**Background**

We sell aircraft kits to roof and solar inspection firms, who build, fly and repair them themselves. We need a hexacopter with a camera held level about its roll axis. It should hover over a roof and send live pictures to the pilot.

**Goals**

- 550 mm between opposite motors.
- Carry 450 g of payload, camera and its stabiliser included.
- Hover for 12 minutes with the camera aboard, and draw at most 300 W hovering at full payload.
- Full thrust of at least 1.7 times the weight at full payload.
- With one drive dead, stay level and land; the heading may turn.
- Keep the camera level through ±45° of roll.
- Hold position and heading by satellite and compass.

**Constraints**

- 10,000 a year.
- Take-off mass at most 2.7 kg.
- Ready to fly, it fits in a van locker of 900 x 900 x 450 mm.
- At least 65 mm between the camera and level ground, at every camera angle.
- Stands without tipping on a 20° slope, in any direction.
- Survives a landing of three times its weight on one side.
- Runs on the 11.1 V lithium packs with XT60 plugs that users own.
- Existing accessories clamp to two parallel 10 mm rods at 60 mm centres.
- Flies in dry weather, 0 to 40 °C.
- Users replace broken arms and landing gear with hand tools and a soldering iron.

---

## What the brief asks of six rotors

I budget 1,950 g for the craft with its battery and 450 g for payload, so 2.4 kg at take-off. The weight is 2.4 x 9.81 = 23.5 N, or 3.9 N a rotor.

If a drive dies, its opposite rotor must idle to keep the craft level. Four rotors then carry 23.5 / 4 = 5.9 N each. That case sets the motor's continuous rating. The worst landing puts 3 x 23.5 = 71 N on one side of the landing gear, so 35 N on each of two legs there.

## Layout and what lost

| Question | Chosen | Rejected, and why |
|---|---|---|
| Propeller | 254 mm | 279 mm: neighbouring axes are only 275 mm apart, so blades would strike. 203 mm: ideal hover power grows as 1/diameter, from 289 to about 360 W |
| Arms | Fixed, one moulded truss each | Folding: not needed, as the swept outline is 804 x 730 mm. Tube: needs separate clamps and a motor mount, six times over |
| Power distribution | Bottom plate is the power board | Wire harness: a seven-way splice for each pole |
| Ground clearance | Tall legs and skids | Feet on the arms alone: they leave 16 mm under the bottom plate, so no camera fits |
| Compass | On a mast | On the top plate: a lead pair 4.8 mm apart at 26 A and 40 mm away gives about 16 µT, near the Earth's horizontal field. At 130 mm it gives 1.5 µT |
| Battery | One 6 Ah pack, 440 g | Two packs: 2.4 + 0.44 = 2.84 kg, over the limit |

Two plates 36 mm apart hold the six arm roots. The battery lies on top, the flight controller between the plates, and the camera below.

## Rotors without gears

| Axis | Needs | Has |
|---|---|---|
| Rotor | 0.06 N m in hover, 0.09 with a dead drive, 0.12 at full thrust | 0.10 N m rated, 0.15 peak |
| Camera roll | 30 g at 30 mm: 0.009 N m | 0.03 N m rated |

Both drive directly. A 960 rpm/V winding gives 0.010 N m per ampere, so the rotor's rating is 10 A. I estimate 7.8 N of thrust at 8,000 rpm, still to be measured.

Two 3 x 8 x 4 mm bearings carry the shaft. Thrust passes through circlip, shim and lower bearing to a shoulder in the motor base. The shaft slides through both inner rings with 0.01 mm of play, so fitting it puts no force across the balls.

Flats on an 8 mm seat drive the propeller: two on anticlockwise rotors, three on clockwise ones, so the wrong propeller won't seat. One right-hand M6 nut serves all six, locked by two nylon pellets.

## Arms and plates

Full thrust acts 169 mm beyond the root screws: 7.8 x 0.169 = 1.3 N m. Across the 36 mm between the plates that is a couple of about 37 N. Where the beam thins to its even 12 mm depth, 140 mm from the motor, the moment is 1.1 N m. Two side rails 12 mm deep, taken at their thinnest 1.4 mm, give 67 mm³ and about 16 MPa. Damp PA6-GF30 breaks near 100 MPa, six times that, but weld lines, heat and fatigue must still be worked out.

The speed controllers hang under the arms, mostly in the propellers' downwash.

## Standing on a roof

The skids are 300 mm apart. Even with the centre of gravity at the battery's top, 271 mm up, the craft tips only at atan(150/271) = 29°. All the payload at one end of the rails moves the centre 26 mm along the skids, where the foam reaches 155 mm out: atan(129/271) = 25°.

Each leg bolts through a curved slot in the bottom plate, with a clamp above. In the worst landing its 35 N acts 93 mm outside the seat's edge: 3.3 N m, or about 73 N in the more loaded screw. If a 40 mm strip of the 1.6 mm plate takes all of it, the stress is near 190 MPa, about half the laminate's strength. That leaves out the plate's slots, and a landing on the skids' ends, which puts 35 x (104 + 46) / 92 = 57 N on the nearer leg: about 310 MPa. Both must be worked out, and the plate thickened if need be, before a drop test.

## Camera and accessories

The 10 mm rails hang in rubber grommets. All 450 g at one rail's end, at 3 g, gives 13.2 N x 91.5 mm / 58 mm³ = 21 MPa, against a yield near 170 MPa.

The camera hangs from four silicone dampers under a plate clamped to the rails. Two slack ties catch it if the dampers pull out. Nothing that rolls reaches further than 40 mm from the axis, which is 115 mm up.

## How the pieces are made

| Pieces | Material | Process | What it asks of the shape |
|---|---|---|---|
| Plates | FR4 | Routed or etched board | Flat outline, round-ended slots |
| Arms, legs, hangers, slot clamps, propellers, magnet spacers | PA6-GF30 | Injection moulded | Draft, even walls; slides for foot windows and cross holes |
| Rail clamps | PA6 | Injection moulded | Must flex when pinched |
| Motor bases, rotor caps, nuts | Aluminium 6061-T6 | Turned, then milled | Round form, few cross features |
| Rotor rings | Mild steel S235 | Turned from tube | Plain bore |
| Shafts | Stainless steel 420 | Turned, hardened, ground | One diameter |
| Rails; skids | Aluminium 6063-T6; 6061-T6 | Sawn tube | Straight |
| Damper plate, bracket, camera arm | Aluminium 5052-H32 | Stamped | At most one bend |
| Controller case; satellite case | ABS; ASA | Injection moulded | Openings at the parting line |
| Mast foot | Aluminium A380 | Die cast, drilled | Draft, tapered boss |
| Skid caps; skid sleeves | TPE; foam | Moulded; cut from tube | Bores under tube size |

At 60,000 arms and 40,000 legs a year, moulds are justified. One leg and one slot clamp serve all four corners.

Stators, magnets, bearings, battery, radios, power module, fuses, camera and its roll motor are bought.

## Leads

Six pairs of supply leads and the battery pair are soldered to the bottom plate's upper face. Between the pads of each of the six pairs sits a 20 A fuse, soldered on before the arms, which feeds the plus pad. Clockwise motors have two phase leads crossed. The side sockets of the flight controller differ in their number of ways, so sensor leads can't be swapped. The XT60 pigtail is tied to the top plate, which keeps pull off the power module.

## Assembly and service

1. Build motors and speed controllers onto the arms.
2. Screw the arms to the bottom plate and solder their leads.
3. Tape down the electronics, then fit skids and camera.
4. Plug the remaining leads into the flight controller while the frame is open, then close the top plate.
5. Fit mast, battery and, last, the propellers.

One cross screw releases the mast for transport.

## Check against the brief

| Target | Verdict |
|---|---|
| 550 mm between motors | Met: 2 x 275 mm |
| 450 g payload, 2.7 kg take-off | Met on the mass budget at 2.4 kg; to be weighed |
| 12 min hover with camera | To be tested: 80 % of 6 Ah at an estimated 21 A is 13.7 min. At full payload, 26 A, only 11 min |
| 300 W in hover | To be tested: 26 A x 11.1 V = 289 W |
| Thrust 1.7 times weight | To be tested: 6 x 7.8 / 23.5 = 2.0, for seconds |
| One drive dead | To be tested: about 32 A, over the battery leads' 30 A continuous, so it must land at once. The flight controller's cut at 30 A would then sink the craft: that limit and the leads' rating must be raised |
| Camera level through ±45° of roll | Met in travel, ±45°; how level it stays is to be tested |
| Position and heading; live pictures | To be tested in flight |
| Locker 900 x 900 x 450 mm | Met: 804 x 730 x 380 mm |
| 65 mm under camera | Met: at least 75 mm at every angle |
| 20° slope | Met: 29°, or 25° with all the payload at one end of the rails |
| Landing on one side | To be worked out, then tested: bottom plate near the leg seats |
| 11.1 V, XT60 | Met in voltage and plug. The sums assume a 6 Ah, 440 g pack; the kits' seller must say which packs users own |
| 10 mm rods at 60 mm | Met: 10 mm rails, 2 x 30 mm apart |
| Dry weather, 0 to 40 °C | To be tested: motors are unsealed, and the arm seat covers most of the base's vents. The windings' heat at 40 °C must be worked out |
| Repair by the user | Met, but slow for an arm: the top plate comes off and the supply leads are resoldered. With the battery off, a key reaches the leg screws through the top plate's windows |
| 10,000 a year | Not shown: the processes suit it, but mould cycle times and the supply of bought parts are still to be worked out |

A main fuse would drop the craft, so pulling the XT60 is the only isolation for the battery leads and the bottom plate. A short there would drop it anyway and could start a fire, so this stays open: before release, the craft's XT60 pigtail needs a fuse that carries full thrust's 73 A and lets a drive's 20 A fuse blow first. With no fuse in the drives either, a shorted speed controller could catch fire in flight or on a roof: if pack and leads have 0.02 ohm, it draws 11.1 / 0.02 = 555 A. Each plus lead therefore has its own 20 A fuse, above the 15 A that a drive takes at most.

Before release, the fuse must be tried on a shorted controller with the other drives running. It must break the pack's full current, and the flight controller and five rotors must ride through the voltage dip, so that a blown fuse costs only one rotor, as a dead drive does. The drop test must also leave the fuses and their joints whole, as the plate bends near them.

Another weak spot is open: the video transmitter is fed from rotor 1's plus pad, so if that fuse blows, the live pictures go too. Before release, its feed must get a pad of its own ahead of the 20 A fuse.

design.py (build123d, millimetres) builds the pieces and their assembly, and ends with product, the parts list, where each made piece names the folder of its shop programs. Its other words: bodies: what moves as one, the first standing still; joins: how the copies of a body hold; joints: a tree, each at 0 in the pose drawn; order: each copy with the way it comes from, and how far; show: about six seconds of the product at work; carries: the load of its use; yearly: how many are made in a year; spec: the ratings, loads, sizes and flows of such a product; drives: what moves each axis; tools: tool points with their payload; balances: it walks, flies, swims or balances; harnesses: wires and cables with their ends, holds and runs, cut to length. Part 1 of 3:

FILE: design.py
"""Hexacopter, 550 mm between opposite motors, on tall skid gear with a one-axis camera gimbal."""

import functools
import math

from build123d import *


# Frame
MOTOR_R = 275
ARM_ANGLES = (330, 150, 90, 270, 30, 210)  # rotors 1 to 6
ARM_COLOURS = ("Red", "White", "Red", "Red", "White", "Red")
HANDS = (-1, 1, -1, 1, 1, -1)  # 1 turns anticlockwise, seen from above
BLADE_ANGLES = (120, 43, 175, 86, 122, 76)
PLATE_T = 1.6
DECK_Z = 200  # upper face of the bottom plate
PLATE_GAP = 36
BELLY_Z, ROOF_Z = DECK_Z - PLATE_T, DECK_Z + PLATE_GAP + PLATE_T
LOBE_R, LOBE_HALF, FLAT_R, LOBE_BLEND = 111, 16, 78, 18
TOP_LOBE_ROOT, BOTTOM_LOBE_ROOT = 20, 22
ROOT_R = 106
POST_HOLES = [(0, -11.5), (0, 11.5)]  # from the root's screw line
TAB_HOLES = [(-20, -8.5), (-20, 8.5)]
FRAME_HOLE_D = 2.7
WINDOW_IN, WINDOW_OUT, WINDOW_HALF, WINDOW_CORNER = 46.5, 65, 27.5, 4.5
STRAP_SLOTS = [(35, 17, 24), (19.5, 20.5, 26)]  # x, y, length
STRAP_SLOT_W = 7
OUTER_SLOT_R, OUTER_SLOT_W, INNER_SLOT_R, INNER_SLOT_W, SLOT_SWEEP = 56, 8.5, 37, 6, 38
SLOT_ANGLES = (240, 300, 0, 60, 120)
PAD_R, PAD_HALF, BATTERY_PAD_R = 82, 8, 60

# Arm: x outward from the root's screw line, z up from the posts' feet
REACH = MOTOR_R - ROOT_R
ARM_TOP, ARM_UNDER, CROWN = 37.5, 25.5, 1.5
# x, half width, depth of the flank, and how far it tucks in
ARM_ROWS = [(-10, 17, 38, 1.5), (4, 16.8, 38, 1.5), (20, 15.4, 26, 2.2), (40, 13.8, 16, 3), (70, 12.4, 14, 3),
            (95, 12.8, 14, 3), (120, 14.6, 14, 3), (142, 17.2, 14, 3.2), (164, 19.4, 14, 3.6)]
TAB_END, TAB_HALF, TAB_T = -25, 12.5, 4.4
POST_HALF, TUNNEL_HALF, ARCH_END = 3.6, 7.8, 29
TRUSS_START, BAY, BAYS, RIB, RAIL = 12, 26, 5, 1.6, 3.3
SEAT_R, SEAT_Z, SEAT_T, SEAT_RIM = 20.5, 33.5, 4, 1
NECK_DROP = [(124, ARM_TOP + 0.2), (151, SEAT_Z - 0.3)]  # the beam's top falls to the motor seat
MOTOR_HOLES = [(9.5, 45), (8, 135), (9.5, 225), (8, 315)]  # radius, angle: the 16 x 19 M3 motor cross
FOOT = [(-20, 31), (-17, -18), (-3.5, -18), (17.5, 31)]  # x from the motor's axis
FOOT_WINDOWS = [[(-16.7, 33), (-14.9, 3), (4.2, 8.7), (14.7, 33)], [(-14.7, 0), (-13.8, -14.5), (-5.7, -14.5), (2.7, 5.2)]]
FOOT_T = 7
INSERT_D, INSERT_L = 3.5, 4  # the catalogue's hole for an M2.5 heat-set insert, d + 1; its knurl stands beyond that and is not drawn

# Motor 2212: z up from its mounting face
MOTOR_D, FLANGE_T, TUBE_D, TUBE_TOP, TUBE_BORE, SHOULDER_D = 28, 4.5, 10, 23, 6.8, 12
BEARING_D, BEARING_W, BEARING_SEAT, BEARING_BORE = 8, 4, 7.99, 3  # 693ZZ in an N7 seat
BALL_D, BALL_CIRCLE, RACEWAY_R = 1.6, 5.5, 0.82
SHAFT_PLAY = 0.01  # the shaft slides through both bearings, so that no fitting force crosses their balls
SHAFT_D = BEARING_BORE - SHAFT_PLAY
STATOR_D, STATOR_Z, STACK, TEETH = 22, 8, 12, 12
MAGNETS, AIR_GAP, RING_BORE, RING_Z, RING_TOP = 14, 0.25, 26, 6, 22.5
MAGNET_W, MAGNET_PLAY, SPACER_D, SPACER_BORE, SPACER_TOOTH = 4.2, 0.06, 25.9, 23, 3
SPIGOT_Z, SPIGOT_D, RECESS_D, SHIM_T = 20.5, 26.05, 23.6, 0.5
CAP_UNDER, CAP_TOP, CAP_TOP_D, COLLAR_D = TUBE_TOP + SHIM_T, 26.5, 18, 13
VENT_D, BASE_VENT_R, BASE_VENT_ANGLES = 4, 10, (270, 0, 90)
CAP_VENTS, CAP_VENT_IN, CAP_VENT_OUT, CAP_VENT_HALF, CAP_VENT_CORNER = 5, 8.1, 10.2, 16, 1.4  # to the centres of a window's three corners
NOTCH_W, NOTCH_R, LEAD_Z = 7, 10.5, 3
PROP_SEAT_Z, PROP_SEAT_D, PROP_FLATS, FLATS_TOP = 28.5, 8, 6.5, 32.5  # 8 mm propeller seat with flats
FLAT_ANGLES = {1: (90, 270), -1: (90, 210, 330)}  # by hand, so that no propeller seats on a rotor of the other hand
STUD_D, RELIEF_D, RELIEF_TOP, STUD_TOP = 6, 4.7, 34.5, 43.5
SHAFT_END, SHAFT_TOP, SHAFT_BORE, SHAFT_BORE_TOP = -2.5, 29.5, 2.97, 30.5
CLIP_D, CLIP_T, GROOVE_W = 2.3, 0.6, 0.65
NUT_D, NUT_H, NUT_THREAD, NUT_DRILL, TOMMY_Z, TOMMY_D = 12, 16.5, 11, 13.2, 13.2, 2.5
TOMMY_SPOT_D, TOMMY_SPOT_Y = 3, 3.3  # a spot face at each mouth of the tommy hole, for the drill to start and end square
PELLET_D, PELLET_PRESS, PELLET_L, PELLET_Z = TOMMY_D, 0.1, 2.3, 5.5  # two nylon pellets lock the nut on its stud
NUT_NOSE = [(5.5, 3.5), (5.5, 8), (4.4, 12.5), (1.6, NUT_H)]

# Propeller 254 x 97: radius, leading and trailing edge, rise between them, thickness
HUB_D, HUB_H, HUB_BORE, SEAT_PLAY, FLATS_PLAY = 14, 7, 6.3, 0.05, 0.15
BLADE_ROWS = [(4.5, 5.2, -5.2, 1.6, 4.6), (12, 5.8, -5.8, 4.2, 4.2), (22, 7.5, -9, 8, 3.2), (35, 10, -15, 10.5, 2.8), (50, 11.5, -17.5, 9.5, 2.6),
              (65, 12, -17, 7.5, 2.3), (80, 11.5, -15.5, 5.6, 2), (95, 10, -13, 4, 1.7), (108, 8, -10.5, 2.8, 1.5),
              (119, 5.2, -7.8, 1.7, 1.3), (126.9, 1.5, -4.5, 0.7, 1.1)]
CHORD_DROP = 1.5  # the chord lies no further under the hub's middle: the root thickens on its back, and stays within the hub's height
TRAILING_T = 0.8  # the thinnest edge that fills

# Speed controller: z from the board's logic side toward its transistors
ESC_L, ESC_W, ESC_T, ESC_X, ESC_PAD_X, ESC_PAD_Y, WIRE_HOLE_D = 54, 24, 1.6, 60, -23.6, 8.6, 2
SLEEVE_T, SLEEVE_FROM, SLEEVE_TO, LOGIC_H, FET_H = 0.4, -31, 35, 2.2, 1.1
CAN_D, CAN_L, CAN_Y, CAN_PITCH, CAN_LEG_D, CAN_HOLE_D = 8, 15, -2.4, 3.5, 0.6, 0.8  # the bulk capacitor lies off the board's end
CAN_Z = ESC_T + CAN_LEG_D
CAN_HOLES = [(ESC_PAD_X, CAN_Y + side * CAN_PITCH / 2) for side in (-1, 1)]
HEAT_PLATE, HEAT_X, THERMAL_T = (18, 21, 1), 10.5, 1
POWER_H = ESC_T + FET_H + THERMAL_T + HEAT_PLATE[2]
ESC_Z = ARM_UNDER - SLEEVE_T - LOGIC_H
ESC_UNDER = ESC_Z - POWER_H - SLEEVE_T
PHASE_PITCH, SOCKET_D, SOCKET_L, SOCKET_TAIL = 7, 4.5, 12, 3.8
TIE_W, TIE_T, INNER_TIE_X, OUTER_TIE_X = 2.5, 1, 36, 70

# Landing gear
SKID_X, SKID_Z, SKID_D, SKID_L, TUBE_WALL = 150, 7.5, 8, 336, 1
FOAM_D, FOAM_L, SKID_CAP_D, SKID_CAP_L, SKID_CAP_END, SOFT_BORE = 15, 102, 11, 15, 2, 7.75
LEG_Y, LEG_T, LEG_RIM, LEG_WEB, EYE_D, EYE_L, EYE_BORE = 46, 8, 2.4, 2.4, 14.5, 14, 8.12
EYE_SEAT, EYE_SEAT_D, EYE_HOLE_D, SKID_PILOT_D = 6.8, 4.8, 2.4, 1.7  # a cross screw fixes the skid in each eye
LEG_OUTER = [(4.5, 2), (-18, 112), (-95, 190.5)]  # arcs from the skid's axis to the root
LEG_INNER = [(-4.5, 2), (-30.5, 103), (-104, 174)]
LEG_POCKETS = [(0.03, 0.26), (0.27, 0.47), (0.48, 0.65), (0.66, 0.81), (0.82, 0.95)]  # along the arcs; the upper three go through
GUSSET_POCKET, GUSSET_WEB = [(-101.6, 175.2), (-96.5, 172.6), (-90, 183.6), (-93.5, 185.7), (-101.6, 185.7)], 3.2
PAD_CORE, PAD_CORE_X = (8, 5, 2), -99.5  # cores the root out over the gusset
RAIL_X, RAIL_Z, RAIL_D, RAIL_L = 30, 182, 10, 275  # 10 mm payload rails at 60 mm centres
RAIL_CHAMFER = 0.3  # breaks the cut edges and leads into clamps and grommets
LEG_HOLE_X, LEG_HOLE_Y, LEG_HOLE_D, PAD_T, PAD_W, HANGER_T = 9.9, 6.4, 2.8, 5, 21, 2.5
LEG_PEG_D, LEG_PEG_H, HANGER_PEG_D, HANGER_PEG_H, PEG_PLAY = 4, 3, 3, 2, 0.2
HANGER_Z = BELLY_Z - PAD_T - HANGER_T
HANGER_D, HANGER_W, GROMMET_D = 19, 6, 13.5
SLOT_CLAMP_T, TONGUE_T = 3.6, 1.3

# Gimbal
SHEET_T, BEND_R = 1.5, 1.5
BEND_OUT = SHEET_T + BEND_R
CLAMP_D, CLAMP_W, CLAMP_Y, CLAMP_EAR, EAR_T, CLAMP_SLIT = 15, 8, 11, 10.2, 2.5, 1.2
DAMPER_PLATE_Z = RAIL_Z - CLAMP_D / 2 - SHEET_T
DAMPER_AT, DAMPER_HOLE, DAMPER_H, DAMPER_PLATE, PLATE_WINDOW = 24, 6, 11, 63, 24
TIE_BRIDGE_Y, TIE_HOLE_D = -22, 3.5  # for the camera lead
SAFETY_SLACK = 3  # of the two ties that catch the gimbal
BRACKET_Z = DAMPER_PLATE_Z - DAMPER_H
BRACKET_SLOT_W, BRACKET_SLOT_L, BRACKET_SLOT_UP, BRACKET_SLOT_Y, SHAFT_RELIEF_D = 3.5, 16, 24, 5, 5
ROLL_Z, ROLL_BACK, ROLL_D, ROLL_CASE, ROLL_L = 115, -36.5, 28, 9, 25.5
ROLL_HOLES = [(7, 90), (7, 210), (7, 330)]  # radius, angle
CAMERA_Y, CAMERA_DROP, CAMERA_D, CAMERA_H, CAMERA_SIDE, CAMERA_HOLES = 35, 25, 28, 19, 16, 10
CRADLE_WINDOWS = [(14, 2, 8), (28, 12, 8)]

# Flight controller: z up from its underside
TAPE, TAPE_T = (22, 38), 1
FC_W, FC_L, FC_H, FC_WALL, FC_CORNER = 43.6, 65.6, 22, 1.5, 3
FC_FLOOR_R, FC_BOSS_R = FC_WALL / 2, 0.5  # inside, at the foot of the walls and of the bosses
FC_BOARD, FC_BOARD_Z, FC_HOLE_D = (40, 62, 1.6), 13.5, 2.4
FC_SPLIT = FC_BOARD_Z + FC_BOARD[2] / 2
FC_SCREWS = [(x, y) for x in (-15.5, 15.5) for y in (-21.5, 21.5)]
FC_SIDE_PORT, FC_END_PORT = (34, 6.1), (36, 4)  # width, height over the split
FC_USB_Y, FC_USB_NOTCH = -1.5, (14, 1.5)  # room under the split for the body of a micro-B plug
FC_Z = DECK_Z + TAPE_T
FC_HEADER_Y, FC_SOCKET_X, IMU_SOCKET = 27, 16.9, (-13.5, 2)
FC_HEADERS = {"J6": (-13.2, -1), "J4": (-4.4, -1), "J1": (4.4, -1), "J8": (13.2, -1),
              "J2": (-13.2, 1), "J3": (-4.4, 1), "J5": (4.4, 1), "J7": (13.2, 1)}  # x, end
FC_SOCKETS = {"J9": (-1, 10), "J10": (-1, -2), "J11": (1, 10.5), "J12": (1, -11.5), "J13": (-1, -11.5)}  # side, y
BLOCK, BLOCK_T, LOWER_FOAM_T, UPPER_FOAM_T, FOAM_SIDE, FOAM_WINDOW = 15, 4, 4, 6, 17, 9
LOWER_FOAM_GAP = 2.8  # the pads are drawn as cut; the closed case squeezes both by 30 %
IMU_BOARD, IMU_BOARD_Y = (15, 23, 1), 4
IMU_Z = FC_WALL + LOWER_FOAM_GAP + BLOCK_T
UPPER_FOAM_Z = (IMU_Z + IMU_BOARD[2] + FC_BOARD_Z - UPPER_FOAM_T) / 2

# Satellite mast
MAST_ARM, MAST_X, MAST_D, MAST_L, MAST_BORE, MAST_FLOOR = 2, -10, 4, 124, 4.1, 3  # amid the four screws of that arm
MAST_FLANGE_D, MAST_FLANGE_T, MAST_BOSS_D, MAST_BOSS_H = 20, 2, 8, 14
MAST_FOOT_RIM, MAST_FOOT_BOSS_D, MAST_PILOT_D, CROSS_Z, CROSS_D, CROSS_HOLE_D = 3.8, 8.4, 2.5, 8, 2, 2.1
PUCK_D, PUCK_SPLIT, PUCK_H, PUCK_WALL = 50, 3, 12, 1.5
PUCK_ANGLE = 180  # from the mast's arm: the cable leaves along the skids, and the compass lies in line with the inertial board
PUCK_PEG_R, PUCK_PEG_D, PUCK_PEG_H, MODULE_PEGS = 7.5, 2.4, 1.6, [(0, 17.5), (-17.5, 0)]  # they clock the compass

# Bought units: width, length, height
BATTERY, STRAP_W, STRAP_T = (44, 137, 30), 20, 1.2
BATTERY_PAD = (36, 100, 3)
POWER_MODULE, POWER_MODULE_AT = (30, 12, 24), (-63, 20)
RADIO, RADIO_X = (20, 32, 8), 31
VIDEO, VIDEO_AT, WHIP_X, WHIP_L = (24, 40, 8), (-9, -81), -9, 165
VIDEO_TIE_Y, VIDEO_TIE_HALF = -96, 19  # round the plate's lobe
SWITCH_AT, BUZZER_AT, FUSE_R, FUSE_ANGLE, FUSE = (70, -12), (-62, -24), 70, 300, (8, 16, 5)
USB_PORT, USB_AT = (14, 12, 8), (71, 19)
DRIVE_FUSE, DRIVE_FUSE_X = (10, 3, 3), -20  # x from the root's screw line, between the pads of the supply leads


def polar(radius, angle):
    return radius * math.cos(math.radians(angle)), radius * math.sin(math.radians(angle))


def outline(points, plane=Plane.XY, radius=0):
    """A polygon. A third number on a point is the radius of that corner."""
    clockwise = sum(a[0] * b[1] - b[0] * a[1] for a, b in zip(points, [*points[1:], points[0]])) < 0
    with BuildSketch(plane) as sketch:
        Polygon(*[p[:2] for p in (points[::-1] if clockwise else points)], align=None)
        for x, y, r in ((*p, radius)[:3] for p in points):
            if r:
                fillet(sketch.vertices().sort_by_distance((x, y, 0))[0], r)
    return sketch.sketch


def half_section(points):
    """(radius, z) points, to revolve about Z."""
    return outline(points, Plane.XZ)


def rounded(width, length, radius, z=0, at=(0, 0)):
    with BuildSketch(Plane.XY.offset(z)) as sketch:
        with Locations(at):
            RectangleRounded(width, length, radius)
    return sketch.sketch


def discs(d, places=((0, 0),), z=0, bore=0, plane=Plane.XY):
    with BuildSketch(plane.offset(z)) as sketch:
        with Locations(*places):
            Circle(d / 2)
            if bore:
                Circle(bore / 2, mode=Mode.SUBTRACT)
    return sketch.sketch


def curved_slot(radius, width, middle, sweep, z=0):
    with BuildSketch(Plane.XY.offset(z)) as sketch:
        with BuildLine(mode=Mode.PRIVATE):
            path = CenterArc((0, 0), radius, middle - sweep / 2, sweep)
        SlotArc(path, width)
    return sketch.sketch


def tube(d, bore, length):
    with BuildPart() as part:
        extrude(discs(d, bore=bore), length)
    return part.part


def peg(d, height, at=(0, 0), z=0):
    """With a lead-in at its tip. A negative height points down."""
    with BuildPart() as part:
        extrude(discs(d, [at], z), height)
        chamfer(part.edges().filter_by(GeomType.CIRCLE).sort_by(Axis.Z)[-1 if height > 0 else 0], 0.4)
    return part.part


def pad(width, length, thickness, radius=2):
    with BuildPart() as part:
        extrude(rounded(width, length, radius), thickness)
    return part.part


# Frame


def plate_outline(lobe_root):
    """Six lobes, blended into the flats between them."""
    inner = (FLAT_R - lobe_root / 2) / math.cos(math.radians(30))
    lobe = [(inner, -lobe_root, LOBE_BLEND), (LOBE_R, -LOBE_HALF, 1), (LOBE_R, LOBE_HALF, 1), (inner, lobe_root, LOBE_BLEND)]
    return outline([(*tuple(Vector(x, y).rotate(Axis.Z, angle))[:2], r) for angle in sorted(ARM_ANGLES) for x, y, r in lobe])


def frame_holes(holes):
    return [tuple(Vector(ROOT_R + x, y).rotate(Axis.Z, angle))[:2] for angle in ARM_ANGLES for x, y in holes]


def make_top_plate():
    with BuildPart() as part:
        extrude(plate_outline(TOP_LOBE_ROOT), PLATE_T)
        with BuildSketch(mode=Mode.PRIVATE) as window:
            with BuildLine():
                arc = ThreePointArc((WINDOW_OUT, -WINDOW_HALF), (WINDOW_IN, 0), (WINDOW_OUT, WINDOW_HALF))
                Line(arc @ 1, arc @ 0)
            make_face()
            fillet(window.vertices(), WINDOW_CORNER)
        with BuildSketch():
            with PolarLocations(0, len(ARM_ANGLES)):
                add(window.sketch)
            for x, y, length in STRAP_SLOTS:
                with GridLocations(2 * x, 2 * y, 2, 2):
                    SlotOverall(length, STRAP_SLOT_W, rotation=90)
        extrude(amount=PLATE_T, mode=Mode.SUBTRACT)
        extrude(discs(FRAME_HOLE_D, frame_holes(POST_HOLES + TAB_HOLES)), PLATE_T, mode=Mode.SUBTRACT)
    return part.part


def make_bottom_plate():
    """It is also the power board. All its pads lie on the upper face; the underside is wholly masked.
    Each drive's plus pad is an island in the copper, fed through its fuse."""
    with BuildPart() as part:
        extrude(plate_outline(BOTTOM_LOBE_ROOT), PLATE_T)
        for angle in SLOT_ANGLES:
            extrude(curved_slot(OUTER_SLOT_R, OUTER_SLOT_W, angle, SLOT_SWEEP), PLATE_T, mode=Mode.SUBTRACT)
            extrude(curved_slot(INNER_SLOT_R, INNER_SLOT_W, angle, SLOT_SWEEP), PLATE_T, mode=Mode.SUBTRACT)
        extrude(discs(FRAME_HOLE_D, frame_holes(POST_HOLES)), PLATE_T, mode=Mode.SUBTRACT)
    return part.part


def arm_half_width(x):
    a, b = next((a, b) for a, b in zip(ARM_ROWS, ARM_ROWS[1:]) if x <= b[0])
    return a[1] + (b[1] - a[1]) * (x - a[0]) / (b[0] - a[0])


def arm_section(x, half, depth, tuck):
    widest = ARM_TOP - CROWN
    with BuildSketch(Plane.YZ.offset(x)) as sketch:
        with BuildLine():
            for side in (-1, 1):
                Bezier((side * (half - CROWN), ARM_TOP), (side * half, ARM_TOP), (side * half, widest))
                Bezier((side * half, widest), (side * (half - 0.4), widest - depth / 2), (side * (half - tuck), widest - depth))
            Line((CROWN - half, ARM_TOP), (half - CROWN, ARM_TOP))
            Line((tuck - half, widest - depth), (half - tuck, widest - depth))
        make_face()
    return sketch.sketch


def truss_openings():
    """One side's triangles between the spine, the crossed ribs and the side rail. The ribs thicken toward the top."""
    nodes = [TRUSS_START + BAY / 2 * k for k in range(2 * BAYS + 1)]
    zigzag = [(x, 0 if k % 2 else arm_half_width(x) - RAIL + RIB / 2) for k, x in enumerate(nodes)]
    zigzag = [(nodes[0], 0), *zigzag, (nodes[-1], 0)]
    with BuildPart() as part:
        for corners in zip(zigzag, zigzag[1:], zigzag[2:]):
            for z, rib in ((ARM_UNDER - 0.5, RIB), (ARM_TOP + 1, RIB + 0.4)):
                with BuildSketch(Plane.XY.offset(z)) as opening:
                    add(outline(corners))
                    offset(amount=-rib / 2, kind=Kind.INTERSECTION)
                    fillet(opening.vertices(), 0.7)
            loft()
    return part.part


def arm_foot():
    """The loop under the motor. A slide forms its two windows."""
    with BuildPart() as part:
        extrude(outline([(REACH + x, z, 4 * (z < 0)) for x, z in FOOT], Plane.XZ), FOOT_T, both=True)
        top, tip, half = FOOT[0][1] + 1, FOOT[1][1] - 1, FOOT_T / 2
        extrude(outline([(-half, top), (0.8 - half, tip), (half - 0.8, tip), (half, top)], Plane.YZ), 2 * REACH, mode=Mode.INTERSECT)
        for window in FOOT_WINDOWS:
            extrude(outline([(REACH + x, z) for x, z in window], Plane.XZ, 1.2), FOOT_T, both=True, mode=Mode.SUBTRACT)
    return part.part


@functools.cache
def make_arm():
    seat_under, tab_under = SEAT_Z - SEAT_T, PLATE_GAP - TAB_T
    truss_end = TRUSS_START + BAY * BAYS
    with BuildPart() as part:
        # Beam, trimmed to its side view: posts, arch, and the ramp up to the motor seat
        loft([arm_section(*row) for row in ARM_ROWS])
        with BuildSketch(Plane.XZ):
            with BuildLine():
                Polyline((ARCH_END, ARM_UNDER), (truss_end, ARM_UNDER), (truss_end + 9.5, seat_under + 0.6), (REACH - 7, seat_under + 1.2),
                         (REACH - 7, SEAT_Z - 0.3), *NECK_DROP[::-1], (7.5, ARM_TOP + 0.2), (5.5, PLATE_GAP), (-6.5, PLATE_GAP), (-5.5, tab_under - 2),
                         (-POST_HALF, 0), (POST_HALF, 0))
                Bezier((POST_HALF, 0), (POST_HALF + 1, 16), (POST_HALF + 6, ARM_UNDER - 1.5), (ARCH_END, ARM_UNDER))
            make_face()
        extrude(amount=SEAT_R + 5, both=True, mode=Mode.INTERSECT)
        # Cable way between the posts, and coring between their gussets
        extrude(outline([(-TUNNEL_HALF, -1), (TUNNEL_HALF, -1), (TUNNEL_HALF - 0.5, tab_under + 0.6, 3), (0.5 - TUNNEL_HALF, tab_under + 0.6, 3)],
                        Plane.YZ), 7.5, both=True, mode=Mode.SUBTRACT)
        gusset = [(POST_HALF + 0.4, arm_half_width(POST_HALF) - 2.9), (ARCH_END + 2, arm_half_width(ARCH_END + 2) - 2.6)]
        extrude(outline(gusset + [(x, -y) for x, y in gusset[::-1]], Plane.XY.offset(-1), 1.5), ARM_UNDER + 1.4, taper=0.7, mode=Mode.SUBTRACT)
        extrude(rounded(6, 25, 1.5, ARM_UNDER, (TRUSS_START - 4.3, 0)), ARM_TOP - ARM_UNDER - 4, taper=1, mode=Mode.SUBTRACT)
        neck = [(truss_end + 1.4, arm_half_width(truss_end) - 4.2), (truss_end + 12, arm_half_width(truss_end + 12) - 4)]
        extrude(outline(neck + [(x, -y) for x, y in neck[::-1]], Plane.XY.offset(seat_under + 1.3), 1.5), -6, taper=-1, mode=Mode.SUBTRACT)
        # Tab under the top plate
        extrude(outline([(TAB_END, -TAB_HALF, 5), (-4, -TAB_HALF - 1.5), (-4, TAB_HALF + 1.5), (TAB_END, TAB_HALF, 5)], Plane.XY.offset(PLATE_GAP)),
                -TAB_T, taper=2)
        extrude(rounded(10.5, 11, 3, PLATE_GAP + 1, (-12.5, 0)), -TAB_T - 2, taper=-1, mode=Mode.SUBTRACT)
        openings = add(truss_openings(), mode=Mode.SUBTRACT)
        mirror(openings, Plane.XZ, mode=Mode.SUBTRACT)
        # Motor seat with its rim, shaft relief, screw holes and two vents
        rim = SEAT_Z + SEAT_RIM
        seat = [(0, seat_under, 0), (SEAT_R - 0.3, seat_under, 1), (SEAT_R, rim, 1.2),
                (SEAT_R - 2.5, rim, 0), (SEAT_R - 3.5, SEAT_Z, 0), (0, SEAT_Z, 0)]
        revolve(half_section([(REACH + r, z, corner) for r, z, corner in seat]), Axis((REACH, 0, 0), (0, 0, 1)))
        with BuildSketch(Plane((REACH, 0, seat_under - 0.2))):
            Circle(4.5)
            with Locations(*[polar(*hole) for hole in MOTOR_HOLES]):
                Circle(1.7)
            for angle in (90, 270):
                add(curved_slot(13.6, 5, angle, 34))
        extrude(amount=SEAT_T + 2, taper=0.7, mode=Mode.SUBTRACT)
        add(arm_foot())
        # Holes for the inserts, cored on under them
        extrude(discs(INSERT_D, POST_HOLES + TAB_HOLES, PLATE_GAP), -INSERT_L - 1.5, mode=Mode.SUBTRACT)
        extrude(discs(INSERT_D, POST_HOLES), INSERT_L + 1.5, mode=Mode.SUBTRACT)
        extrude(discs(3.2, POST_HOLES, PLATE_GAP), -16.5, taper=0.7, mode=Mode.SUBTRACT)
        extrude(discs(3.2, POST_HOLES), 16.5, taper=0.7, mode=Mode.SUBTRACT)
    return part.part


def make_insert():
    with BuildPart() as part:
        extrude(discs(INSERT_D, bore=2.5), -INSERT_L)
    return part.part


def make_cap_screw(d, length):
    head, key = {2: (3.8, 1.5), 2.5: (4.5, 2), 3: (5.5, 2.5)}[d]
    with BuildPart() as part:
        revolve(half_section([(0, -length), (0.38 * d, -length), (d / 2, 0.12 * d - length), (d / 2, 0), (head / 2, 0),
                              (head / 2, 0.9 * d), (head / 2 - 0.08 * d, d), (0, d)]))
        with BuildSketch(Plane.XY.offset(d)):
            RegularPolygon(key / 2, 6, major_radius=False)
        extrude(amount=-0.55 * d, mode=Mode.SUBTRACT)
    return part.part


def make_clamp_nut():
    with BuildPart() as part:
        with BuildSketch():
            RegularPolygon(2.5, 6, major_radius=False, rotation=30)
            Circle(1.25, mode=Mode.SUBTRACT)
        extrude(amount=2)
        revolve(half_section([(1.25, 2), (2.35, 2), (2, 2.75), (1.25, 2.75)]))
    return part.part


def make_tapping_screw(length):
    with BuildPart() as part:
        revolve(half_section([(0, -length), (0.2, -length), (1.1, 1.8 - length), (1.1, 0), (2.1, 0), (2.1, 1.1), (1.4, 1.8), (0, 1.8)]))
        with BuildSketch(Plane.XY.offset(0.9)):
            Rectangle(2.2, 0.5)
            Rectangle(0.5, 2.2)
        extrude(amount=1, mode=Mode.SUBTRACT)
    return part.part


# Motor and propeller


def make_motor_base():
    seat, r, lead = BEARING_SEAT / 2, MOTOR_D / 2, 0.3
    with BuildPart() as part:
        revolve(half_section([(seat + lead, 0), (r - 1.5, 0), (r, 1.5), (r, FLANGE_T), (SHOULDER_D / 2, FLANGE_T), (SHOULDER_D / 2, STATOR_Z),
                              (TUBE_D / 2, STATOR_Z), (TUBE_D / 2, TUBE_TOP - lead), (TUBE_D / 2 - lead, TUBE_TOP), (seat + lead, TUBE_TOP),
                              (seat, TUBE_TOP - lead), (seat, TUBE_TOP - BEARING_W), (TUBE_BORE / 2, TUBE_TOP - BEARING_W),
                              (TUBE_BORE / 2, BEARING_W), (seat, BEARING_W), (seat, lead)]))
        with BuildSketch():
            with Locations(*[polar(*hole) for hole in MOTOR_HOLES]):
                Circle(1.5)
            with Locations(*[polar(BASE_VENT_R, angle) for angle in BASE_VENT_ANGLES]):
                Circle(VENT_D / 2)
            SlotCenterPoint((-r, 0), (-NOTCH_R, 0), NOTCH_W)
        extrude(amount=FLANGE_T, mode=Mode.SUBTRACT)
    return part.part


def make_stator_core():
    with BuildPart() as part:
        with BuildSketch():
            Circle(STATOR_D / 2)
            Circle(STATOR_D / 2 - 0.8, mode=Mode.SUBTRACT)
            with PolarLocations(STATOR_D / 2, TEETH, 180 / TEETH):
                Rectangle(3, 1.4, mode=Mode.SUBTRACT)
            with PolarLocations(8.3, TEETH):
                Rectangle(4.6, 1.6)
            Circle(6.3)
            Circle(TUBE_D / 2 + 0.02, mode=Mode.SUBTRACT)
        extrude(amount=STACK)
    return part.part


def make_winding():
    """Twelve coils, the ring of their links, and the sleeved tail that the three leads leave."""
    with BuildPart() as part:
        coils = [Plane((*polar(6.7, a), STACK / 2), x_dir=(0, 0, 1), z_dir=(*polar(1, a), 0)) for a in range(0, 360, 360 // TEETH)]
        with BuildSketch(*coils):
            RectangleRounded(STACK + 3.6, 3.4, 1.4)
            Rectangle(STACK, 1.6, mode=Mode.SUBTRACT)
        extrude(amount=3.2)
        extrude(discs(18, z=-2.4, bore=15), 1.2)
        extrude(outline([(-8, -1.6), (-8, LEAD_Z - STATOR_Z - 1.3), (-MOTOR_D / 2, LEAD_Z - STATOR_Z - 1.3),
                         (-MOTOR_D / 2, LEAD_Z - STATOR_Z + 1.3), (-10, LEAD_Z - STATOR_Z + 1.3), (-9.5, -1.6)], Plane.XZ), 2.3, both=True)
    return part.part


def make_bearing_outer():
    # With its shields and balls; the row of balls is drawn as one ring
    with BuildPart() as part:
        add(tube(BEARING_D, 4.8, BEARING_W))
        with Locations((0, 0, BEARING_W / 2)):
            Torus(BALL_CIRCLE / 2, BALL_D / 2)
    return part.part


def make_bearing_inner():
    """The balls run in its raceway, and so hold it along the shaft."""
    with BuildPart() as part:
        add(tube(4.6, BEARING_BORE, BEARING_W))
        with Locations((0, 0, BEARING_W / 2)):
            Torus(BALL_CIRCLE / 2, RACEWAY_R, mode=Mode.SUBTRACT)
    return part.part


def make_shim():
    return tube(4.5, BEARING_BORE + 0.1, SHIM_T)


def make_circlip():
    with BuildPart() as part:
        extrude(discs(6, bore=CLIP_D), CLIP_T)
        extrude(outline([(0, -0.95), (3.5, -1.1), (3.5, 1.1), (0, 0.95)]), CLIP_T, mode=Mode.SUBTRACT)
    return part.part


def make_shaft():
    r, groove = SHAFT_D / 2, -SHIM_T - CLIP_T
    with BuildPart() as part:
        revolve(half_section([(0, SHAFT_END), (r - 0.3, SHAFT_END), (r, SHAFT_END + 0.3), (r, groove), (CLIP_D / 2, groove),
                              (CLIP_D / 2, groove + GROOVE_W), (r, groove + GROOVE_W), (r, SHAFT_TOP - 0.3), (r - 0.3, SHAFT_TOP), (0, SHAFT_TOP)]))
    return part.part


def make_rotor_ring():
    with BuildPart() as part:
        extrude(discs(MOTOR_D, z=RING_Z, bore=RING_BORE), RING_TOP - RING_Z)
        chamfer(part.edges().group_by(Axis.Z)[-1].sort_by(SortBy.RADIUS)[0], 0.3)
    return part.part


def make_magnet():
    with BuildPart() as part:
        extrude(discs(RING_BORE - 0.06, bore=STATOR_D + 2 * AIR_GAP), STACK)
        Box(RING_BORE, MAGNET_W, STACK, align=(Align.MIN, Align.CENTER, Align.MIN), mode=Mode.INTERSECT)
    return part.part


def make_magnet_spacer():
    """A comb in the bell's mouth: the magnets stand on its ring, between its teeth."""
    with BuildPart() as part:
        extrude(discs(SPACER_D, z=RING_Z, bore=SPACER_BORE), STATOR_Z - RING_Z)
        extrude(discs(SPACER_D - 0.2, z=STATOR_Z, bore=SPACER_BORE + 0.2), SPACER_TOOTH)
        with BuildSketch(Plane.XY.offset(STATOR_Z)):
            with PolarLocations(SPACER_BORE / 2, MAGNETS):
                Rectangle(4, MAGNET_W + MAGNET_PLAY)
        extrude(amount=SPACER_TOOTH, mode=Mode.SUBTRACT)
    return part.part


def cap_vent():
    """One of the windows between the cap's spokes."""
    with BuildSketch() as sketch:
        with BuildLine():
            rim = CenterArc((0, 0), CAP_VENT_OUT, -CAP_VENT_HALF, 2 * CAP_VENT_HALF)
            Polyline(rim @ 1, (CAP_VENT_IN, 0), rim @ 0)
        make_face()
        offset(amount=CAP_VENT_CORNER)
    return sketch.sketch


def beyond_flats(hand, across, z):
    """What the flats take off the propeller's seat."""
    with BuildSketch(Plane.XY.offset(z)) as sketch:
        with Locations(*[Rot(0, 0, angle) * Pos(across / 2, 0) for angle in FLAT_ANGLES[hand]]):
            Rectangle(2, PROP_SEAT_D, align=(Align.MIN, Align.CENTER))
    return sketch.sketch


@functools.cache
def make_rotor_cap(hand):
    r, spigot, stud, bore = MOTOR_D / 2, SPIGOT_D / 2, STUD_D / 2, SHAFT_BORE / 2
    vent = cap_vent()
    with BuildPart() as part:
        revolve(half_section([(0, SHAFT_BORE_TOP), (bore, SHAFT_BORE_TOP), (bore, CAP_UNDER + 0.3), (bore + 0.3, CAP_UNDER), (RECESS_D / 2, CAP_UNDER),
                              (RECESS_D / 2, SPIGOT_Z), (spigot - 0.3, SPIGOT_Z), (spigot, SPIGOT_Z + 0.3), (spigot, RING_TOP), (r, RING_TOP),
                              (r, CAP_UNDER + 0.5), (CAP_TOP_D / 2, CAP_TOP), (COLLAR_D / 2, CAP_TOP), (COLLAR_D / 2, PROP_SEAT_Z),
                              (PROP_SEAT_D / 2, PROP_SEAT_Z), (PROP_SEAT_D / 2, FLATS_TOP - 0.4), (PROP_SEAT_D / 2 - 0.4, FLATS_TOP),
                              (RELIEF_D / 2, FLATS_TOP), (RELIEF_D / 2, RELIEF_TOP), (stud, RELIEF_TOP), (stud, STUD_TOP - 0.7),
                              (stud - 0.7, STUD_TOP), (0, STUD_TOP)]))
        with BuildSketch(Plane.XY.offset(CAP_UNDER)):
            with PolarLocations(0, CAP_VENTS):
                add(vent)
        extrude(amount=CAP_TOP - CAP_UNDER, mode=Mode.SUBTRACT)
        extrude(beyond_flats(hand, PROP_FLATS, PROP_SEAT_Z), FLATS_TOP - PROP_SEAT_Z, mode=Mode.SUBTRACT)
    return part.part


def make_spinner_nut():
    with BuildPart() as part:
        with BuildSketch(Plane.XZ):
            with BuildLine():
                Polyline(NUT_NOSE[-1], (0, NUT_H), (0, NUT_DRILL + 0.9), (2.5, NUT_DRILL), (2.5, NUT_THREAD), (STUD_D / 2, NUT_THREAD),
                         (STUD_D / 2, 0.3), (STUD_D / 2 + 0.3, 0), (NUT_D / 2, 0), (NUT_D / 2, 3), *NUT_NOSE[:2])
                ThreePointArc(*NUT_NOSE[1:])
            make_face()
        revolve()
        for d, z in ((TOMMY_D, TOMMY_Z), (PELLET_D, PELLET_Z)):
            extrude(discs(d, [(0, z)], plane=Plane.XZ), NUT_D, both=True, mode=Mode.SUBTRACT)
        for side in (-1, 1):
            extrude(discs(TOMMY_SPOT_D, [(0, TOMMY_Z)], side * TOMMY_SPOT_Y, plane=Plane.XZ), side * NUT_D / 2, mode=Mode.SUBTRACT)
    return part.part


def make_lock_pellet():
    # It is pressed in to the thread's root and the stud forms its own way through it; drawn to the major diameter
    with BuildPart() as part:
        extrude(discs(PELLET_D + PELLET_PRESS), PELLET_L)
    return part.part


def chord_line(row, hand):
    """Trailing and leading edge of a blade's section, as (y, z) from the middle of the hub."""
    _, lead, trail, rise, thickness = row
    slope = rise / (lead - trail)
    return [(hand * y, y * slope - min(thickness / 2, CHORD_DROP)) for y in (trail, lead)]


def blade_section(row, hand):
    (y0, z0), (y1, z1) = chord_line(row, hand)
    # Share of the chord from the trailing edge; shares of the thickness over and under the chord
    foil = [(0, 0, 0), (0.3, 0.5, 0.05), (0.65, 0.85, 0.15), (0.9, 0.55, 0.2)]
    body, edge = row[4] - TRAILING_T, TRAILING_T / 2
    back = [(y0 + (y1 - y0) * s, z0 + (z1 - z0) * s + edge + body * over) for s, over, _ in foil]
    face = [(y0 + (y1 - y0) * s, z0 + (z1 - z0) * s - edge - body * under) for s, _, under in foil]
    with BuildSketch(Plane.YZ.offset(row[0])) as sketch:
        with BuildLine():
            add(Edge.make_spline([Vector(p) for p in (*back, (y1, z1), *face[::-1])], parameters=list(range(2 * len(foil) + 1))))
            Line(face[0], back[0])
        make_face()
    return sketch.sketch


@functools.cache
def make_propeller(hand):
    half = HUB_H / 2
    flats = beyond_flats(hand, PROP_FLATS + FLATS_PLAY, 0)
    with BuildPart() as part:
        blade = loft([blade_section(row, hand) for row in BLADE_ROWS])
        add(blade.rotate(Axis.Z, 180))
        extrude(discs(HUB_D), half, both=True)
        extrude(discs(HUB_BORE), half, both=True, mode=Mode.SUBTRACT)
        with BuildSketch(Plane.XY.offset(-half)):
            Circle((PROP_SEAT_D + SEAT_PLAY) / 2)
            add(flats, mode=Mode.SUBTRACT)
        extrude(amount=FLATS_TOP - PROP_SEAT_Z + 0.3, mode=Mode.SUBTRACT)
        chamfer(part.edges().filter_by(GeomType.CIRCLE).group_by(SortBy.RADIUS)[-1], 0.3)
    return part.part


# Speed controller


def make_esc_board():
    with BuildPart() as part:
        extrude(rounded(ESC_L, ESC_W, 1), ESC_T)
        extrude(discs(WIRE_HOLE_D, [(ESC_PAD_X, y) for y in (-ESC_PAD_Y, ESC_PAD_Y)]), ESC_T, mode=Mode.SUBTRACT)
        extrude(discs(CAN_HOLE_D, CAN_HOLES), ESC_T, mode=Mode.SUBTRACT)
    return part.part


def can_section(d, x):
    return discs(d, [(CAN_Y, CAN_Z)], x, plane=Plane.YZ)


def make_bulk_capacitor():
    """Its bung bears on the board's end, and its legs are bent down through the board."""
    with BuildPart() as part:
        extrude(can_section(CAN_D, -ESC_L / 2), -CAN_L)
        fillet(part.edges().filter_by(GeomType.CIRCLE), 0.5)
        extrude(discs(CAN_LEG_D, [(y, CAN_Z) for _, y in CAN_HOLES], -ESC_L / 2, plane=Plane.YZ), ESC_L / 2 + ESC_PAD_X - CAN_LEG_D)
        legs = discs(CAN_LEG_D, CAN_HOLES, ESC_T)
        revolve(legs, Axis((ESC_PAD_X - CAN_LEG_D, 0, ESC_T), (0, -1, 0)), 90)
        extrude(legs, -ESC_T - 1)
    return part.part


def make_thermal_pad():
    return pad(*HEAT_PLATE[:2], THERMAL_T)


def make_heat_plate():
    return pad(*HEAT_PLATE)


def make_bullet_socket():
    """For a 3.5 mm bullet plug; its flat tail is soldered on the board."""
    with BuildPart() as part:
        extrude(discs(SOCKET_D, plane=Plane.YZ), -SOCKET_L)
        extrude(discs(3.5, plane=Plane.YZ), -7.5, mode=Mode.SUBTRACT)
        with Locations((-SOCKET_L, 0, 0)):
            Box(SOCKET_TAIL + 0.3, SOCKET_D, SOCKET_D, align=(Align.MIN, Align.CENTER, Align.MAX), mode=Mode.SUBTRACT)
    return part.part


def sleeve_section(wall):
    high = LOGIC_H + POWER_H
    with BuildSketch(Plane.YZ.offset(SLEEVE_FROM)) as sketch:
        with Locations((0, high / 2 - LOGIC_H)):
            RectangleRounded(ESC_W + 2 * wall, high + 2 * wall, 1.4 + wall)
    return sketch.sketch


def make_esc_sleeve():
    """As shrunk onto the board's edges, the heat plate and the capacitor's end. It covers every joint."""
    with BuildPart() as part:
        for wall, mode in ((SLEEVE_T, Mode.ADD), (0, Mode.SUBTRACT)):
            extrude(sleeve_section(wall), SLEEVE_TO - SLEEVE_FROM, mode=mode)
            extrude(can_section(CAN_D + 2 * wall, SLEEVE_FROM), wall - ESC_L / 2 - SLEEVE_FROM, mode=mode)
    return part.part


def tie_loop(corners, head, tail=3):
    """A closed cable tie round (y, z) corners. Its head stands at the point head, on the -y side."""
    inside, (y, z) = outline(corners), head
    with BuildPart() as part:
        with BuildSketch(Plane.YZ):
            add(offset(inside, TIE_T, mode=Mode.PRIVATE))
            add(inside, mode=Mode.SUBTRACT)
            with Locations((y - 2.5, z)):
                Rectangle(TIE_T, tail + 2, align=(Align.CENTER, Align.MAX))
        extrude(amount=TIE_W / 2, both=True)
        with Locations((0, y - 2.2, z)):
            Box(4.5, 3.6, 4)
    return part.part


def make_cable_tie(x, load=0, tail=3):
    """Round the arm and its speed controller at x, and over a unit of height load on top."""
    half, low = arm_half_width(x - TIE_W / 2) + 0.1, ESC_W / 2 + SLEEVE_T + 0.02
    side = [(low, ESC_UNDER), (half, ARM_UNDER + 4), (half, ARM_TOP)] + [(RADIO[0] / 2 + 0.1, ARM_TOP + load)] * bool(load)
    return tie_loop([(y, z, 1) for y, z in side] + [(-y, z, 1) for y, z in side[::-1]], (-half, ARM_TOP - 4), tail)


# Landing gear


def leg_band(start, end, inset, y=0):
    """The stretch of the leg's side view between two shares of its length, inset from its edges."""
    outer, inner = (Edge.make_three_point_arc(*points) for points in (LEG_OUTER, LEG_INNER))
    pairs = [(outer @ t, inner @ t) for t in (start, (start + end) / 2, end)]
    with BuildSketch(Plane.XZ.offset(y)) as sketch:
        with BuildLine():
            one = ThreePointArc(*[a + (b - a).normalized() * inset for a, b in pairs])
            other = ThreePointArc(*[b + (a - b).normalized() * inset for a, b in pairs])
            Line(one @ 0, other @ 0)
            Line(one @ 1, other @ 1)
        make_face()
        if inset:
            fillet(sketch.vertices(), min(0.42 * (one @ 0 - other @ 0).length, 3))
    return sketch.sketch


def leg_flange(x0, x1, z):
    """A flat seat whose ends have draft from the parting at y = 0."""
    half = PAD_W / 2
    return outline([(x0, 0), (x0 + 0.3, -half, 2), (x1 - 0.3, -half, 2), (x1, 0), (x1 - 0.3, half, 2), (x0 + 0.3, half, 2)], Plane.XY.offset(z))


def leg_holes(x):
    """Four holes, so that one leg serves on every corner; one diagonal pair meets the plate's curved slot, the other holds the hanger."""
    return [(x + i * LEG_HOLE_X, j * LEG_HOLE_Y) for i in (-1, 1) for j in (-1, 1)]


def eye_screw_hole(length):
    """The cross screw's hole, and its head's seat with so much room before it."""
    with BuildPart() as part:
        extrude(discs(EYE_HOLE_D, z=-EYE_SEAT, plane=Plane.YZ), EYE_SEAT - EYE_BORE / 2 + 0.5)
        extrude(discs(EYE_SEAT_D, z=-EYE_SEAT, plane=Plane.YZ), -length)
    return part.part


@functools.cache
def make_leg():
    root_x, pad_z = RAIL_X - SKID_X, BELLY_Z - PAD_T - SKID_Z
    with BuildPart() as part:
        # The bow, and the gusset that carries its inner edge up to the seat
        with BuildSketch(Plane.XZ):
            with BuildLine():
                ThreePointArc(*LEG_OUTER)
                Polyline(LEG_OUTER[-1], (LEG_INNER[-1][0], LEG_OUTER[-1][1]), LEG_INNER[-1])
                ThreePointArc(*LEG_INNER[::-1])
                Line(LEG_INNER[0], LEG_OUTER[0])
            make_face()
        extrude(amount=LEG_T / 2, both=True, taper=2)
        for side in (-1, 1):
            extrude(outline(GUSSET_POCKET, Plane.XZ.offset(side * LEG_T / 2), 1.2), -side * (LEG_T - GUSSET_WEB) / 2, taper=2, mode=Mode.SUBTRACT)
        for k, (start, end) in enumerate(LEG_POCKETS):
            for side in (-1, 1):
                extrude(leg_band(start, end, LEG_RIM, side * LEG_T / 2), -side * (LEG_T - LEG_WEB) / 2, taper=2, mode=Mode.SUBTRACT)
            if k > 1:
                extrude(leg_band(start + 0.008, end - 0.008, LEG_RIM + 2), LEG_T, both=True, mode=Mode.SUBTRACT)
        extrude(leg_flange(root_x - 15, root_x + 27, pad_z), PAD_T)
        extrude(rounded(*PAD_CORE[:2], 2, pad_z + PAD_T, (PAD_CORE_X, 0)), -PAD_CORE[2], taper=5, mode=Mode.SUBTRACT)
        extrude(discs(LEG_HOLE_D, leg_holes(root_x), pad_z), PAD_T, mode=Mode.SUBTRACT)
        extrude(discs(INSERT_D, leg_holes(root_x), pad_z), INSERT_L, mode=Mode.SUBTRACT)
        # A peg for the slot clamp, and a hole for the hanger's peg
        add(peg(LEG_PEG_D, LEG_PEG_H, (root_x, 0), pad_z + PAD_T))
        extrude(discs(HANGER_PEG_D + PEG_PLAY, [(root_x, 0)], pad_z), HANGER_PEG_H + 1, mode=Mode.SUBTRACT)
        extrude(discs(EYE_D, plane=Plane.XZ), EYE_L / 2, both=True, taper=2)
        mouth = [(SKID_D / 2 + 0.5, EYE_L / 2), (EYE_BORE / 2, EYE_L / 2 - 0.6)]
        revolve(outline([(0, EYE_L / 2), *mouth, *[(r, -y) for r, y in mouth[::-1]], (0, -EYE_L / 2)]), Axis.Y, mode=Mode.SUBTRACT)
        add(eye_screw_hole(2), mode=Mode.SUBTRACT)
    return part.part


def make_rail_hanger():
    flange_z = HANGER_Z - RAIL_Z
    with BuildPart() as part:
        with BuildSketch(Plane.XZ):
            Circle(HANGER_D / 2)
            Rectangle(12, flange_z + 1, align=(Align.CENTER, Align.MIN))
        extrude(amount=HANGER_W / 2, both=True)
        extrude(discs(GROMMET_D, plane=Plane.XZ), HANGER_W, both=True, mode=Mode.SUBTRACT)
        extrude(leg_flange(-15, 15, flange_z), HANGER_T)
        extrude(discs(LEG_HOLE_D, leg_holes(0), flange_z), HANGER_T, mode=Mode.SUBTRACT)
        add(peg(HANGER_PEG_D, HANGER_PEG_H, z=flange_z + HANGER_T))
    return part.part


def make_grommet():
    half = [(RAIL_D / 2 - 0.15, HANGER_W / 2 + 1), (GROMMET_D / 2 + 1, HANGER_W / 2 + 1, 0.6), (GROMMET_D / 2 + 1, HANGER_W / 2), (GROMMET_D / 2, HANGER_W / 2)]
    with BuildPart() as part:
        revolve(half_section(half + [(p[0], -p[1], *p[2:]) for p in half[::-1]]))
    return part.part


LEG_SCREWS, HANGER_SCREWS = ([(RAIL_X + i * LEG_HOLE_X, LEG_Y + i * j * LEG_HOLE_Y) for i in (1, -1)] for j in (-1, 1))
LEG_SLOT_ANGLE = SLOT_ANGLES[3]


def slot_clamp_holes(places):
    """Places on a leg as its slot sees them, and their mirror images, so that one clamp serves on every corner."""
    turned = [Vector(at).rotate(Axis.Z, -LEG_SLOT_ANGLE) for at in places]
    return [(at.X, side * at.Y) for at in turned for side in (-1, 1)]


def make_slot_clamp():
    """Bridges a curved slot of the bottom plate. Its tongue fills the slot from end to end, and takes the leg's peg."""
    with BuildPart() as part:
        extrude(curved_slot(OUTER_SLOT_R, OUTER_SLOT_W + 5, 0, SLOT_SWEEP), SLOT_CLAMP_T, taper=2)
        extrude(curved_slot(OUTER_SLOT_R, OUTER_SLOT_W - 0.3, 0, SLOT_SWEEP), -TONGUE_T, taper=5)
        for d, places in ((LEG_HOLE_D, LEG_SCREWS), (LEG_PEG_D + PEG_PLAY, [(RAIL_X, LEG_Y)])):
            extrude(discs(d, slot_clamp_holes(places)), SLOT_CLAMP_T, both=True, mode=Mode.SUBTRACT)
    return part.part


def make_skid():
    with BuildPart() as part:
        add(tube(SKID_D, SKID_D - 2 * TUBE_WALL, SKID_L))
        extrude(discs(SKID_PILOT_D, [(0, SKID_L / 2 + y) for y in (-LEG_Y, LEG_Y)], plane=Plane.YZ), SKID_D, both=True, mode=Mode.SUBTRACT)
    return part.part


def make_rail():
    with BuildPart() as part:
        add(tube(RAIL_D, RAIL_D - 2 * TUBE_WALL, RAIL_L))
        chamfer(part.edges().filter_by(GeomType.CIRCLE), RAIL_CHAMFER)
    return part.part


def make_skid_sleeve():
    return tube(FOAM_D, SOFT_BORE, FOAM_L)


def make_skid_cap():
    r, bore, depth = SKID_CAP_D / 2, SOFT_BORE / 2, SKID_CAP_L - SKID_CAP_END
    with BuildPart() as part:
        revolve(half_section([(bore + 0.4, 0), (r + 0.2, 0), (r - 0.2, SKID_CAP_L, 3), (0, SKID_CAP_L), (0, depth), (bore, depth), (bore, 0.6)]))
    return part.part

# Gimbal


def make_rail_clamp():
    """A slit collar. The screw that holds the damper plate draws its two ears together; the ring keeps the lock nut from turning."""
    r, end = CLAMP_D / 2, -CLAMP_EAR - 4
    with BuildPart() as part:
        with BuildSketch(Plane.XZ):
            Circle(r)
            with Locations((end, -r)):
                Rectangle(-end, 2 * EAR_T + CLAMP_SLIT, align=Align.MIN)
            with Locations((end, EAR_T - r)):
                Rectangle(-end, CLAMP_SLIT, align=Align.MIN, mode=Mode.SUBTRACT)
            Circle(RAIL_D / 2, mode=Mode.SUBTRACT)
        extrude(amount=CLAMP_W / 2, both=True)
        extrude(discs(LEG_HOLE_D, [(-CLAMP_EAR, 0)]), -r, mode=Mode.SUBTRACT)
    return part.part


DAMPERS = [(i * DAMPER_AT, j * DAMPER_AT) for i in (1, -1) for j in (1, -1)]
CLAMP_SCREWS = [(i * (RAIL_X - CLAMP_EAR), j * CLAMP_Y) for i in (1, -1) for j in (1, -1)]
DAMPER_PLATE_HOLES = ([(0, 0, PLATE_WINDOW)] + [(*at, DAMPER_HOLE) for at in DAMPERS] + [(*at, FRAME_HOLE_D) for at in CLAMP_SCREWS]
                      + [(side * TIE_HOLE_D, TIE_BRIDGE_Y, TIE_HOLE_D) for side in (-1, 1)])


def make_damper_plate():
    with BuildPart() as part:
        extrude(rounded(DAMPER_PLATE, DAMPER_PLATE, 7), SHEET_T)
        for x, y, d in DAMPER_PLATE_HOLES:
            extrude(discs(d, [(x, y)]), SHEET_T, mode=Mode.SUBTRACT)
    return part.part


def make_damper():
    neck, h = DAMPER_HOLE / 2, DAMPER_H / 2
    half = [(1.5, h + 2 * SHEET_T), (neck + 0.8, h + 2 * SHEET_T, 0.7), (neck + 0.8, h + SHEET_T), (neck, h + SHEET_T), (neck, h), (6.5, h, 3)]
    with BuildPart() as part:
        revolve(half_section(half + [(p[0], -p[1], *p[2:]) for p in half[::-1]]))
        Sphere(h - 1.2, mode=Mode.SUBTRACT)
    return part.part


def make_safety_tie():
    """Hangs through a damper's bore and round the edges of both plates, and catches the gimbal if the dampers pull out."""
    top, edge = DAMPER_H / 2 + 2 * SHEET_T, DAMPER_AT - DAMPER_PLATE / 2 - SAFETY_SLACK / 2
    low = -top - SAFETY_SLACK
    return tie_loop([(-TIE_T / 2, top, 0.3), (edge, top, 2), (edge, low, 3), (-TIE_T / 2, low, 3)], (edge, 0))


# Sheet pieces with one square bend along y at x = 0: outline (x, y, corner radius) and holes (x, y, d) of base and flange, and slots (x, y, width, length)
BRACKET_MID = ROLL_BACK + BEND_R
BRACKET_AXIS = BRACKET_Z - BEND_OUT - ROLL_Z
BRACKET_NEAR, BRACKET_FAR, BRACKET_HALF, NECK = BRACKET_MID + DAMPER_PLATE / 2, BRACKET_MID - DAMPER_PLATE / 2, DAMPER_PLATE / 2, 13
BRACKET = dict(
    base=[(0, NECK), (BRACKET_NEAR, NECK, 1.5), (BRACKET_NEAR, BRACKET_HALF, 7), (BRACKET_FAR, BRACKET_HALF, 7), (BRACKET_FAR, -BRACKET_HALF, 7),
          (BRACKET_NEAR, -BRACKET_HALF, 7), (BRACKET_NEAR, -NECK, 1.5), (0, -NECK)],
    flange=[(0, -NECK), (BRACKET_AXIS + NECK, -NECK, NECK - 0.5), (BRACKET_AXIS + NECK, NECK, NECK - 0.5), (0, NECK)],
    base_holes=[(BRACKET_MID, 0, PLATE_WINDOW + 14)] + [(BRACKET_MID + x, y, DAMPER_HOLE) for x, y in DAMPERS],
    flange_holes=[(BRACKET_AXIS + polar(*hole)[1], polar(*hole)[0], FRAME_HOLE_D) for hole in ROLL_HOLES] + [(BRACKET_AXIS, 0, SHAFT_RELIEF_D)],
    flange_slots=[(BRACKET_AXIS - BRACKET_SLOT_UP, side * BRACKET_SLOT_Y, BRACKET_SLOT_W, BRACKET_SLOT_L) for side in (-1, 1)])
ROLL_FACE = ROLL_BACK + ROLL_L
CRADLE_AXIS, CRADLE_REACH = BEND_R - CAMERA_SIDE, CAMERA_Y - ROLL_FACE - BEND_OUT
CRADLE = dict(
    base=[(0, NECK), (CRADLE_AXIS - NECK, NECK, NECK - 0.5), (CRADLE_AXIS - NECK, -NECK, NECK - 0.5), (0, -NECK)],
    flange=[(0, -NECK), (27, -NECK, 12), (CRADLE_REACH + 11, CAMERA_DROP - 9, 8), (CRADLE_REACH + 11, CAMERA_DROP + 10, 8),
            (CRADLE_REACH - 8, CAMERA_DROP + 10, 8), (4, NECK, 3), (0, NECK)],
    base_holes=[(CRADLE_AXIS + polar(*hole)[0], polar(*hole)[1], FRAME_HOLE_D) for hole in ROLL_HOLES],
    flange_holes=[(CRADLE_REACH, CAMERA_DROP + side * CAMERA_HOLES / 2, FRAME_HOLE_D) for side in (-1, 1)] + CRADLE_WINDOWS)


def folded(base, flange, base_holes, flange_holes, flange_slots=()):
    upright = Plane((BEND_OUT, 0, BEND_OUT), x_dir=(0, 0, 1), z_dir=(-1, 0, 0))
    with BuildPart() as part:
        extrude(outline(base), SHEET_T)
        revolve(outline([(-NECK, 0), (NECK, 0), (NECK, SHEET_T), (-NECK, SHEET_T)], Plane.YZ), Axis((0, 0, BEND_OUT), (0, -1, 0)), 90)
        extrude(outline(flange, upright), SHEET_T)
        for plane, holes in ((Plane.XY, base_holes), (upright, flange_holes)):
            for x, y, d in holes:
                extrude(discs(d, [(x, y)], plane=plane), SHEET_T, mode=Mode.SUBTRACT)
        for x, y, width, length in flange_slots:
            with BuildSketch(upright), Locations((x, y)):
                SlotOverall(length, width)
            extrude(amount=SHEET_T, mode=Mode.SUBTRACT)
    return part.part


def make_gimbal_bracket():
    return folded(**BRACKET)


def make_camera_arm():
    return folded(**CRADLE)


def make_roll_stator():
    with BuildPart() as part:
        extrude(discs(ROLL_D), ROLL_CASE)
        chamfer(part.edges().sort_by(Axis.Z)[0], 1)
        extrude(discs(STATOR_D), ROLL_L - 6)
        extrude(discs(4), ROLL_L - 1)
        extrude(discs(2.5, [polar(*hole) for hole in ROLL_HOLES]), 5.5, mode=Mode.SUBTRACT)
    return part.part


def make_roll_rotor():
    with BuildPart() as part:
        extrude(discs(ROLL_D, z=ROLL_CASE + 0.5, bore=4.1), ROLL_L - ROLL_CASE - 0.5)
        chamfer(part.edges().group_by(Axis.Z)[-1].sort_by(SortBy.RADIUS)[-1], 1)
        extrude(discs(STATOR_D + 2 * AIR_GAP), ROLL_L - 5.8, mode=Mode.SUBTRACT)
        extrude(discs(2.5, [polar(*hole) for hole in ROLL_HOLES], ROLL_L), -5.8, mode=Mode.SUBTRACT)
    return part.part


def make_camera():
    """A round camera head that looks down, with a flat for its arm."""
    r, h = CAMERA_D / 2, CAMERA_H / 2
    with BuildPart() as part:
        revolve(half_section([(0, -h - 1.5), (3.5, -h - 1.5), (4.2, -h - 2.5), (5.5, -h - 2.5), (5.5, -h), (r, -h, 1.5), (r, h, 4), (0, h)]))
        extrude(outline([(-5, -8), (5, -8), (5, 8), (-5, 8)], Plane.YZ.offset(CAMERA_SIDE), 2), -7)
        extrude(discs(2.5, [(0, side * CAMERA_HOLES / 2) for side in (-1, 1)], CAMERA_SIDE, plane=Plane.YZ), -5.5, mode=Mode.SUBTRACT)
    return part.part


# Flight controller


def case_shell(height):
    """Half of the case, from the split up (or down, if height is negative)."""
    way = math.copysign(1, height)
    depth = height - way * FC_WALL
    with BuildPart() as part:
        extrude(rounded(FC_W, FC_L, FC_CORNER, FC_SPLIT), height, taper=1)
        chamfer(part.edges().group_by(Axis.Z)[-1 if way > 0 else 0], 0.8)
        extrude(rounded(FC_W - 2 * FC_WALL, FC_L - 2 * FC_WALL, FC_CORNER - FC_WALL, FC_SPLIT), depth, taper=1, mode=Mode.SUBTRACT)
        fillet(part.faces().sort_by_distance((0, 0, FC_SPLIT + depth))[0].edges(), FC_FLOOR_R)
    return part.part
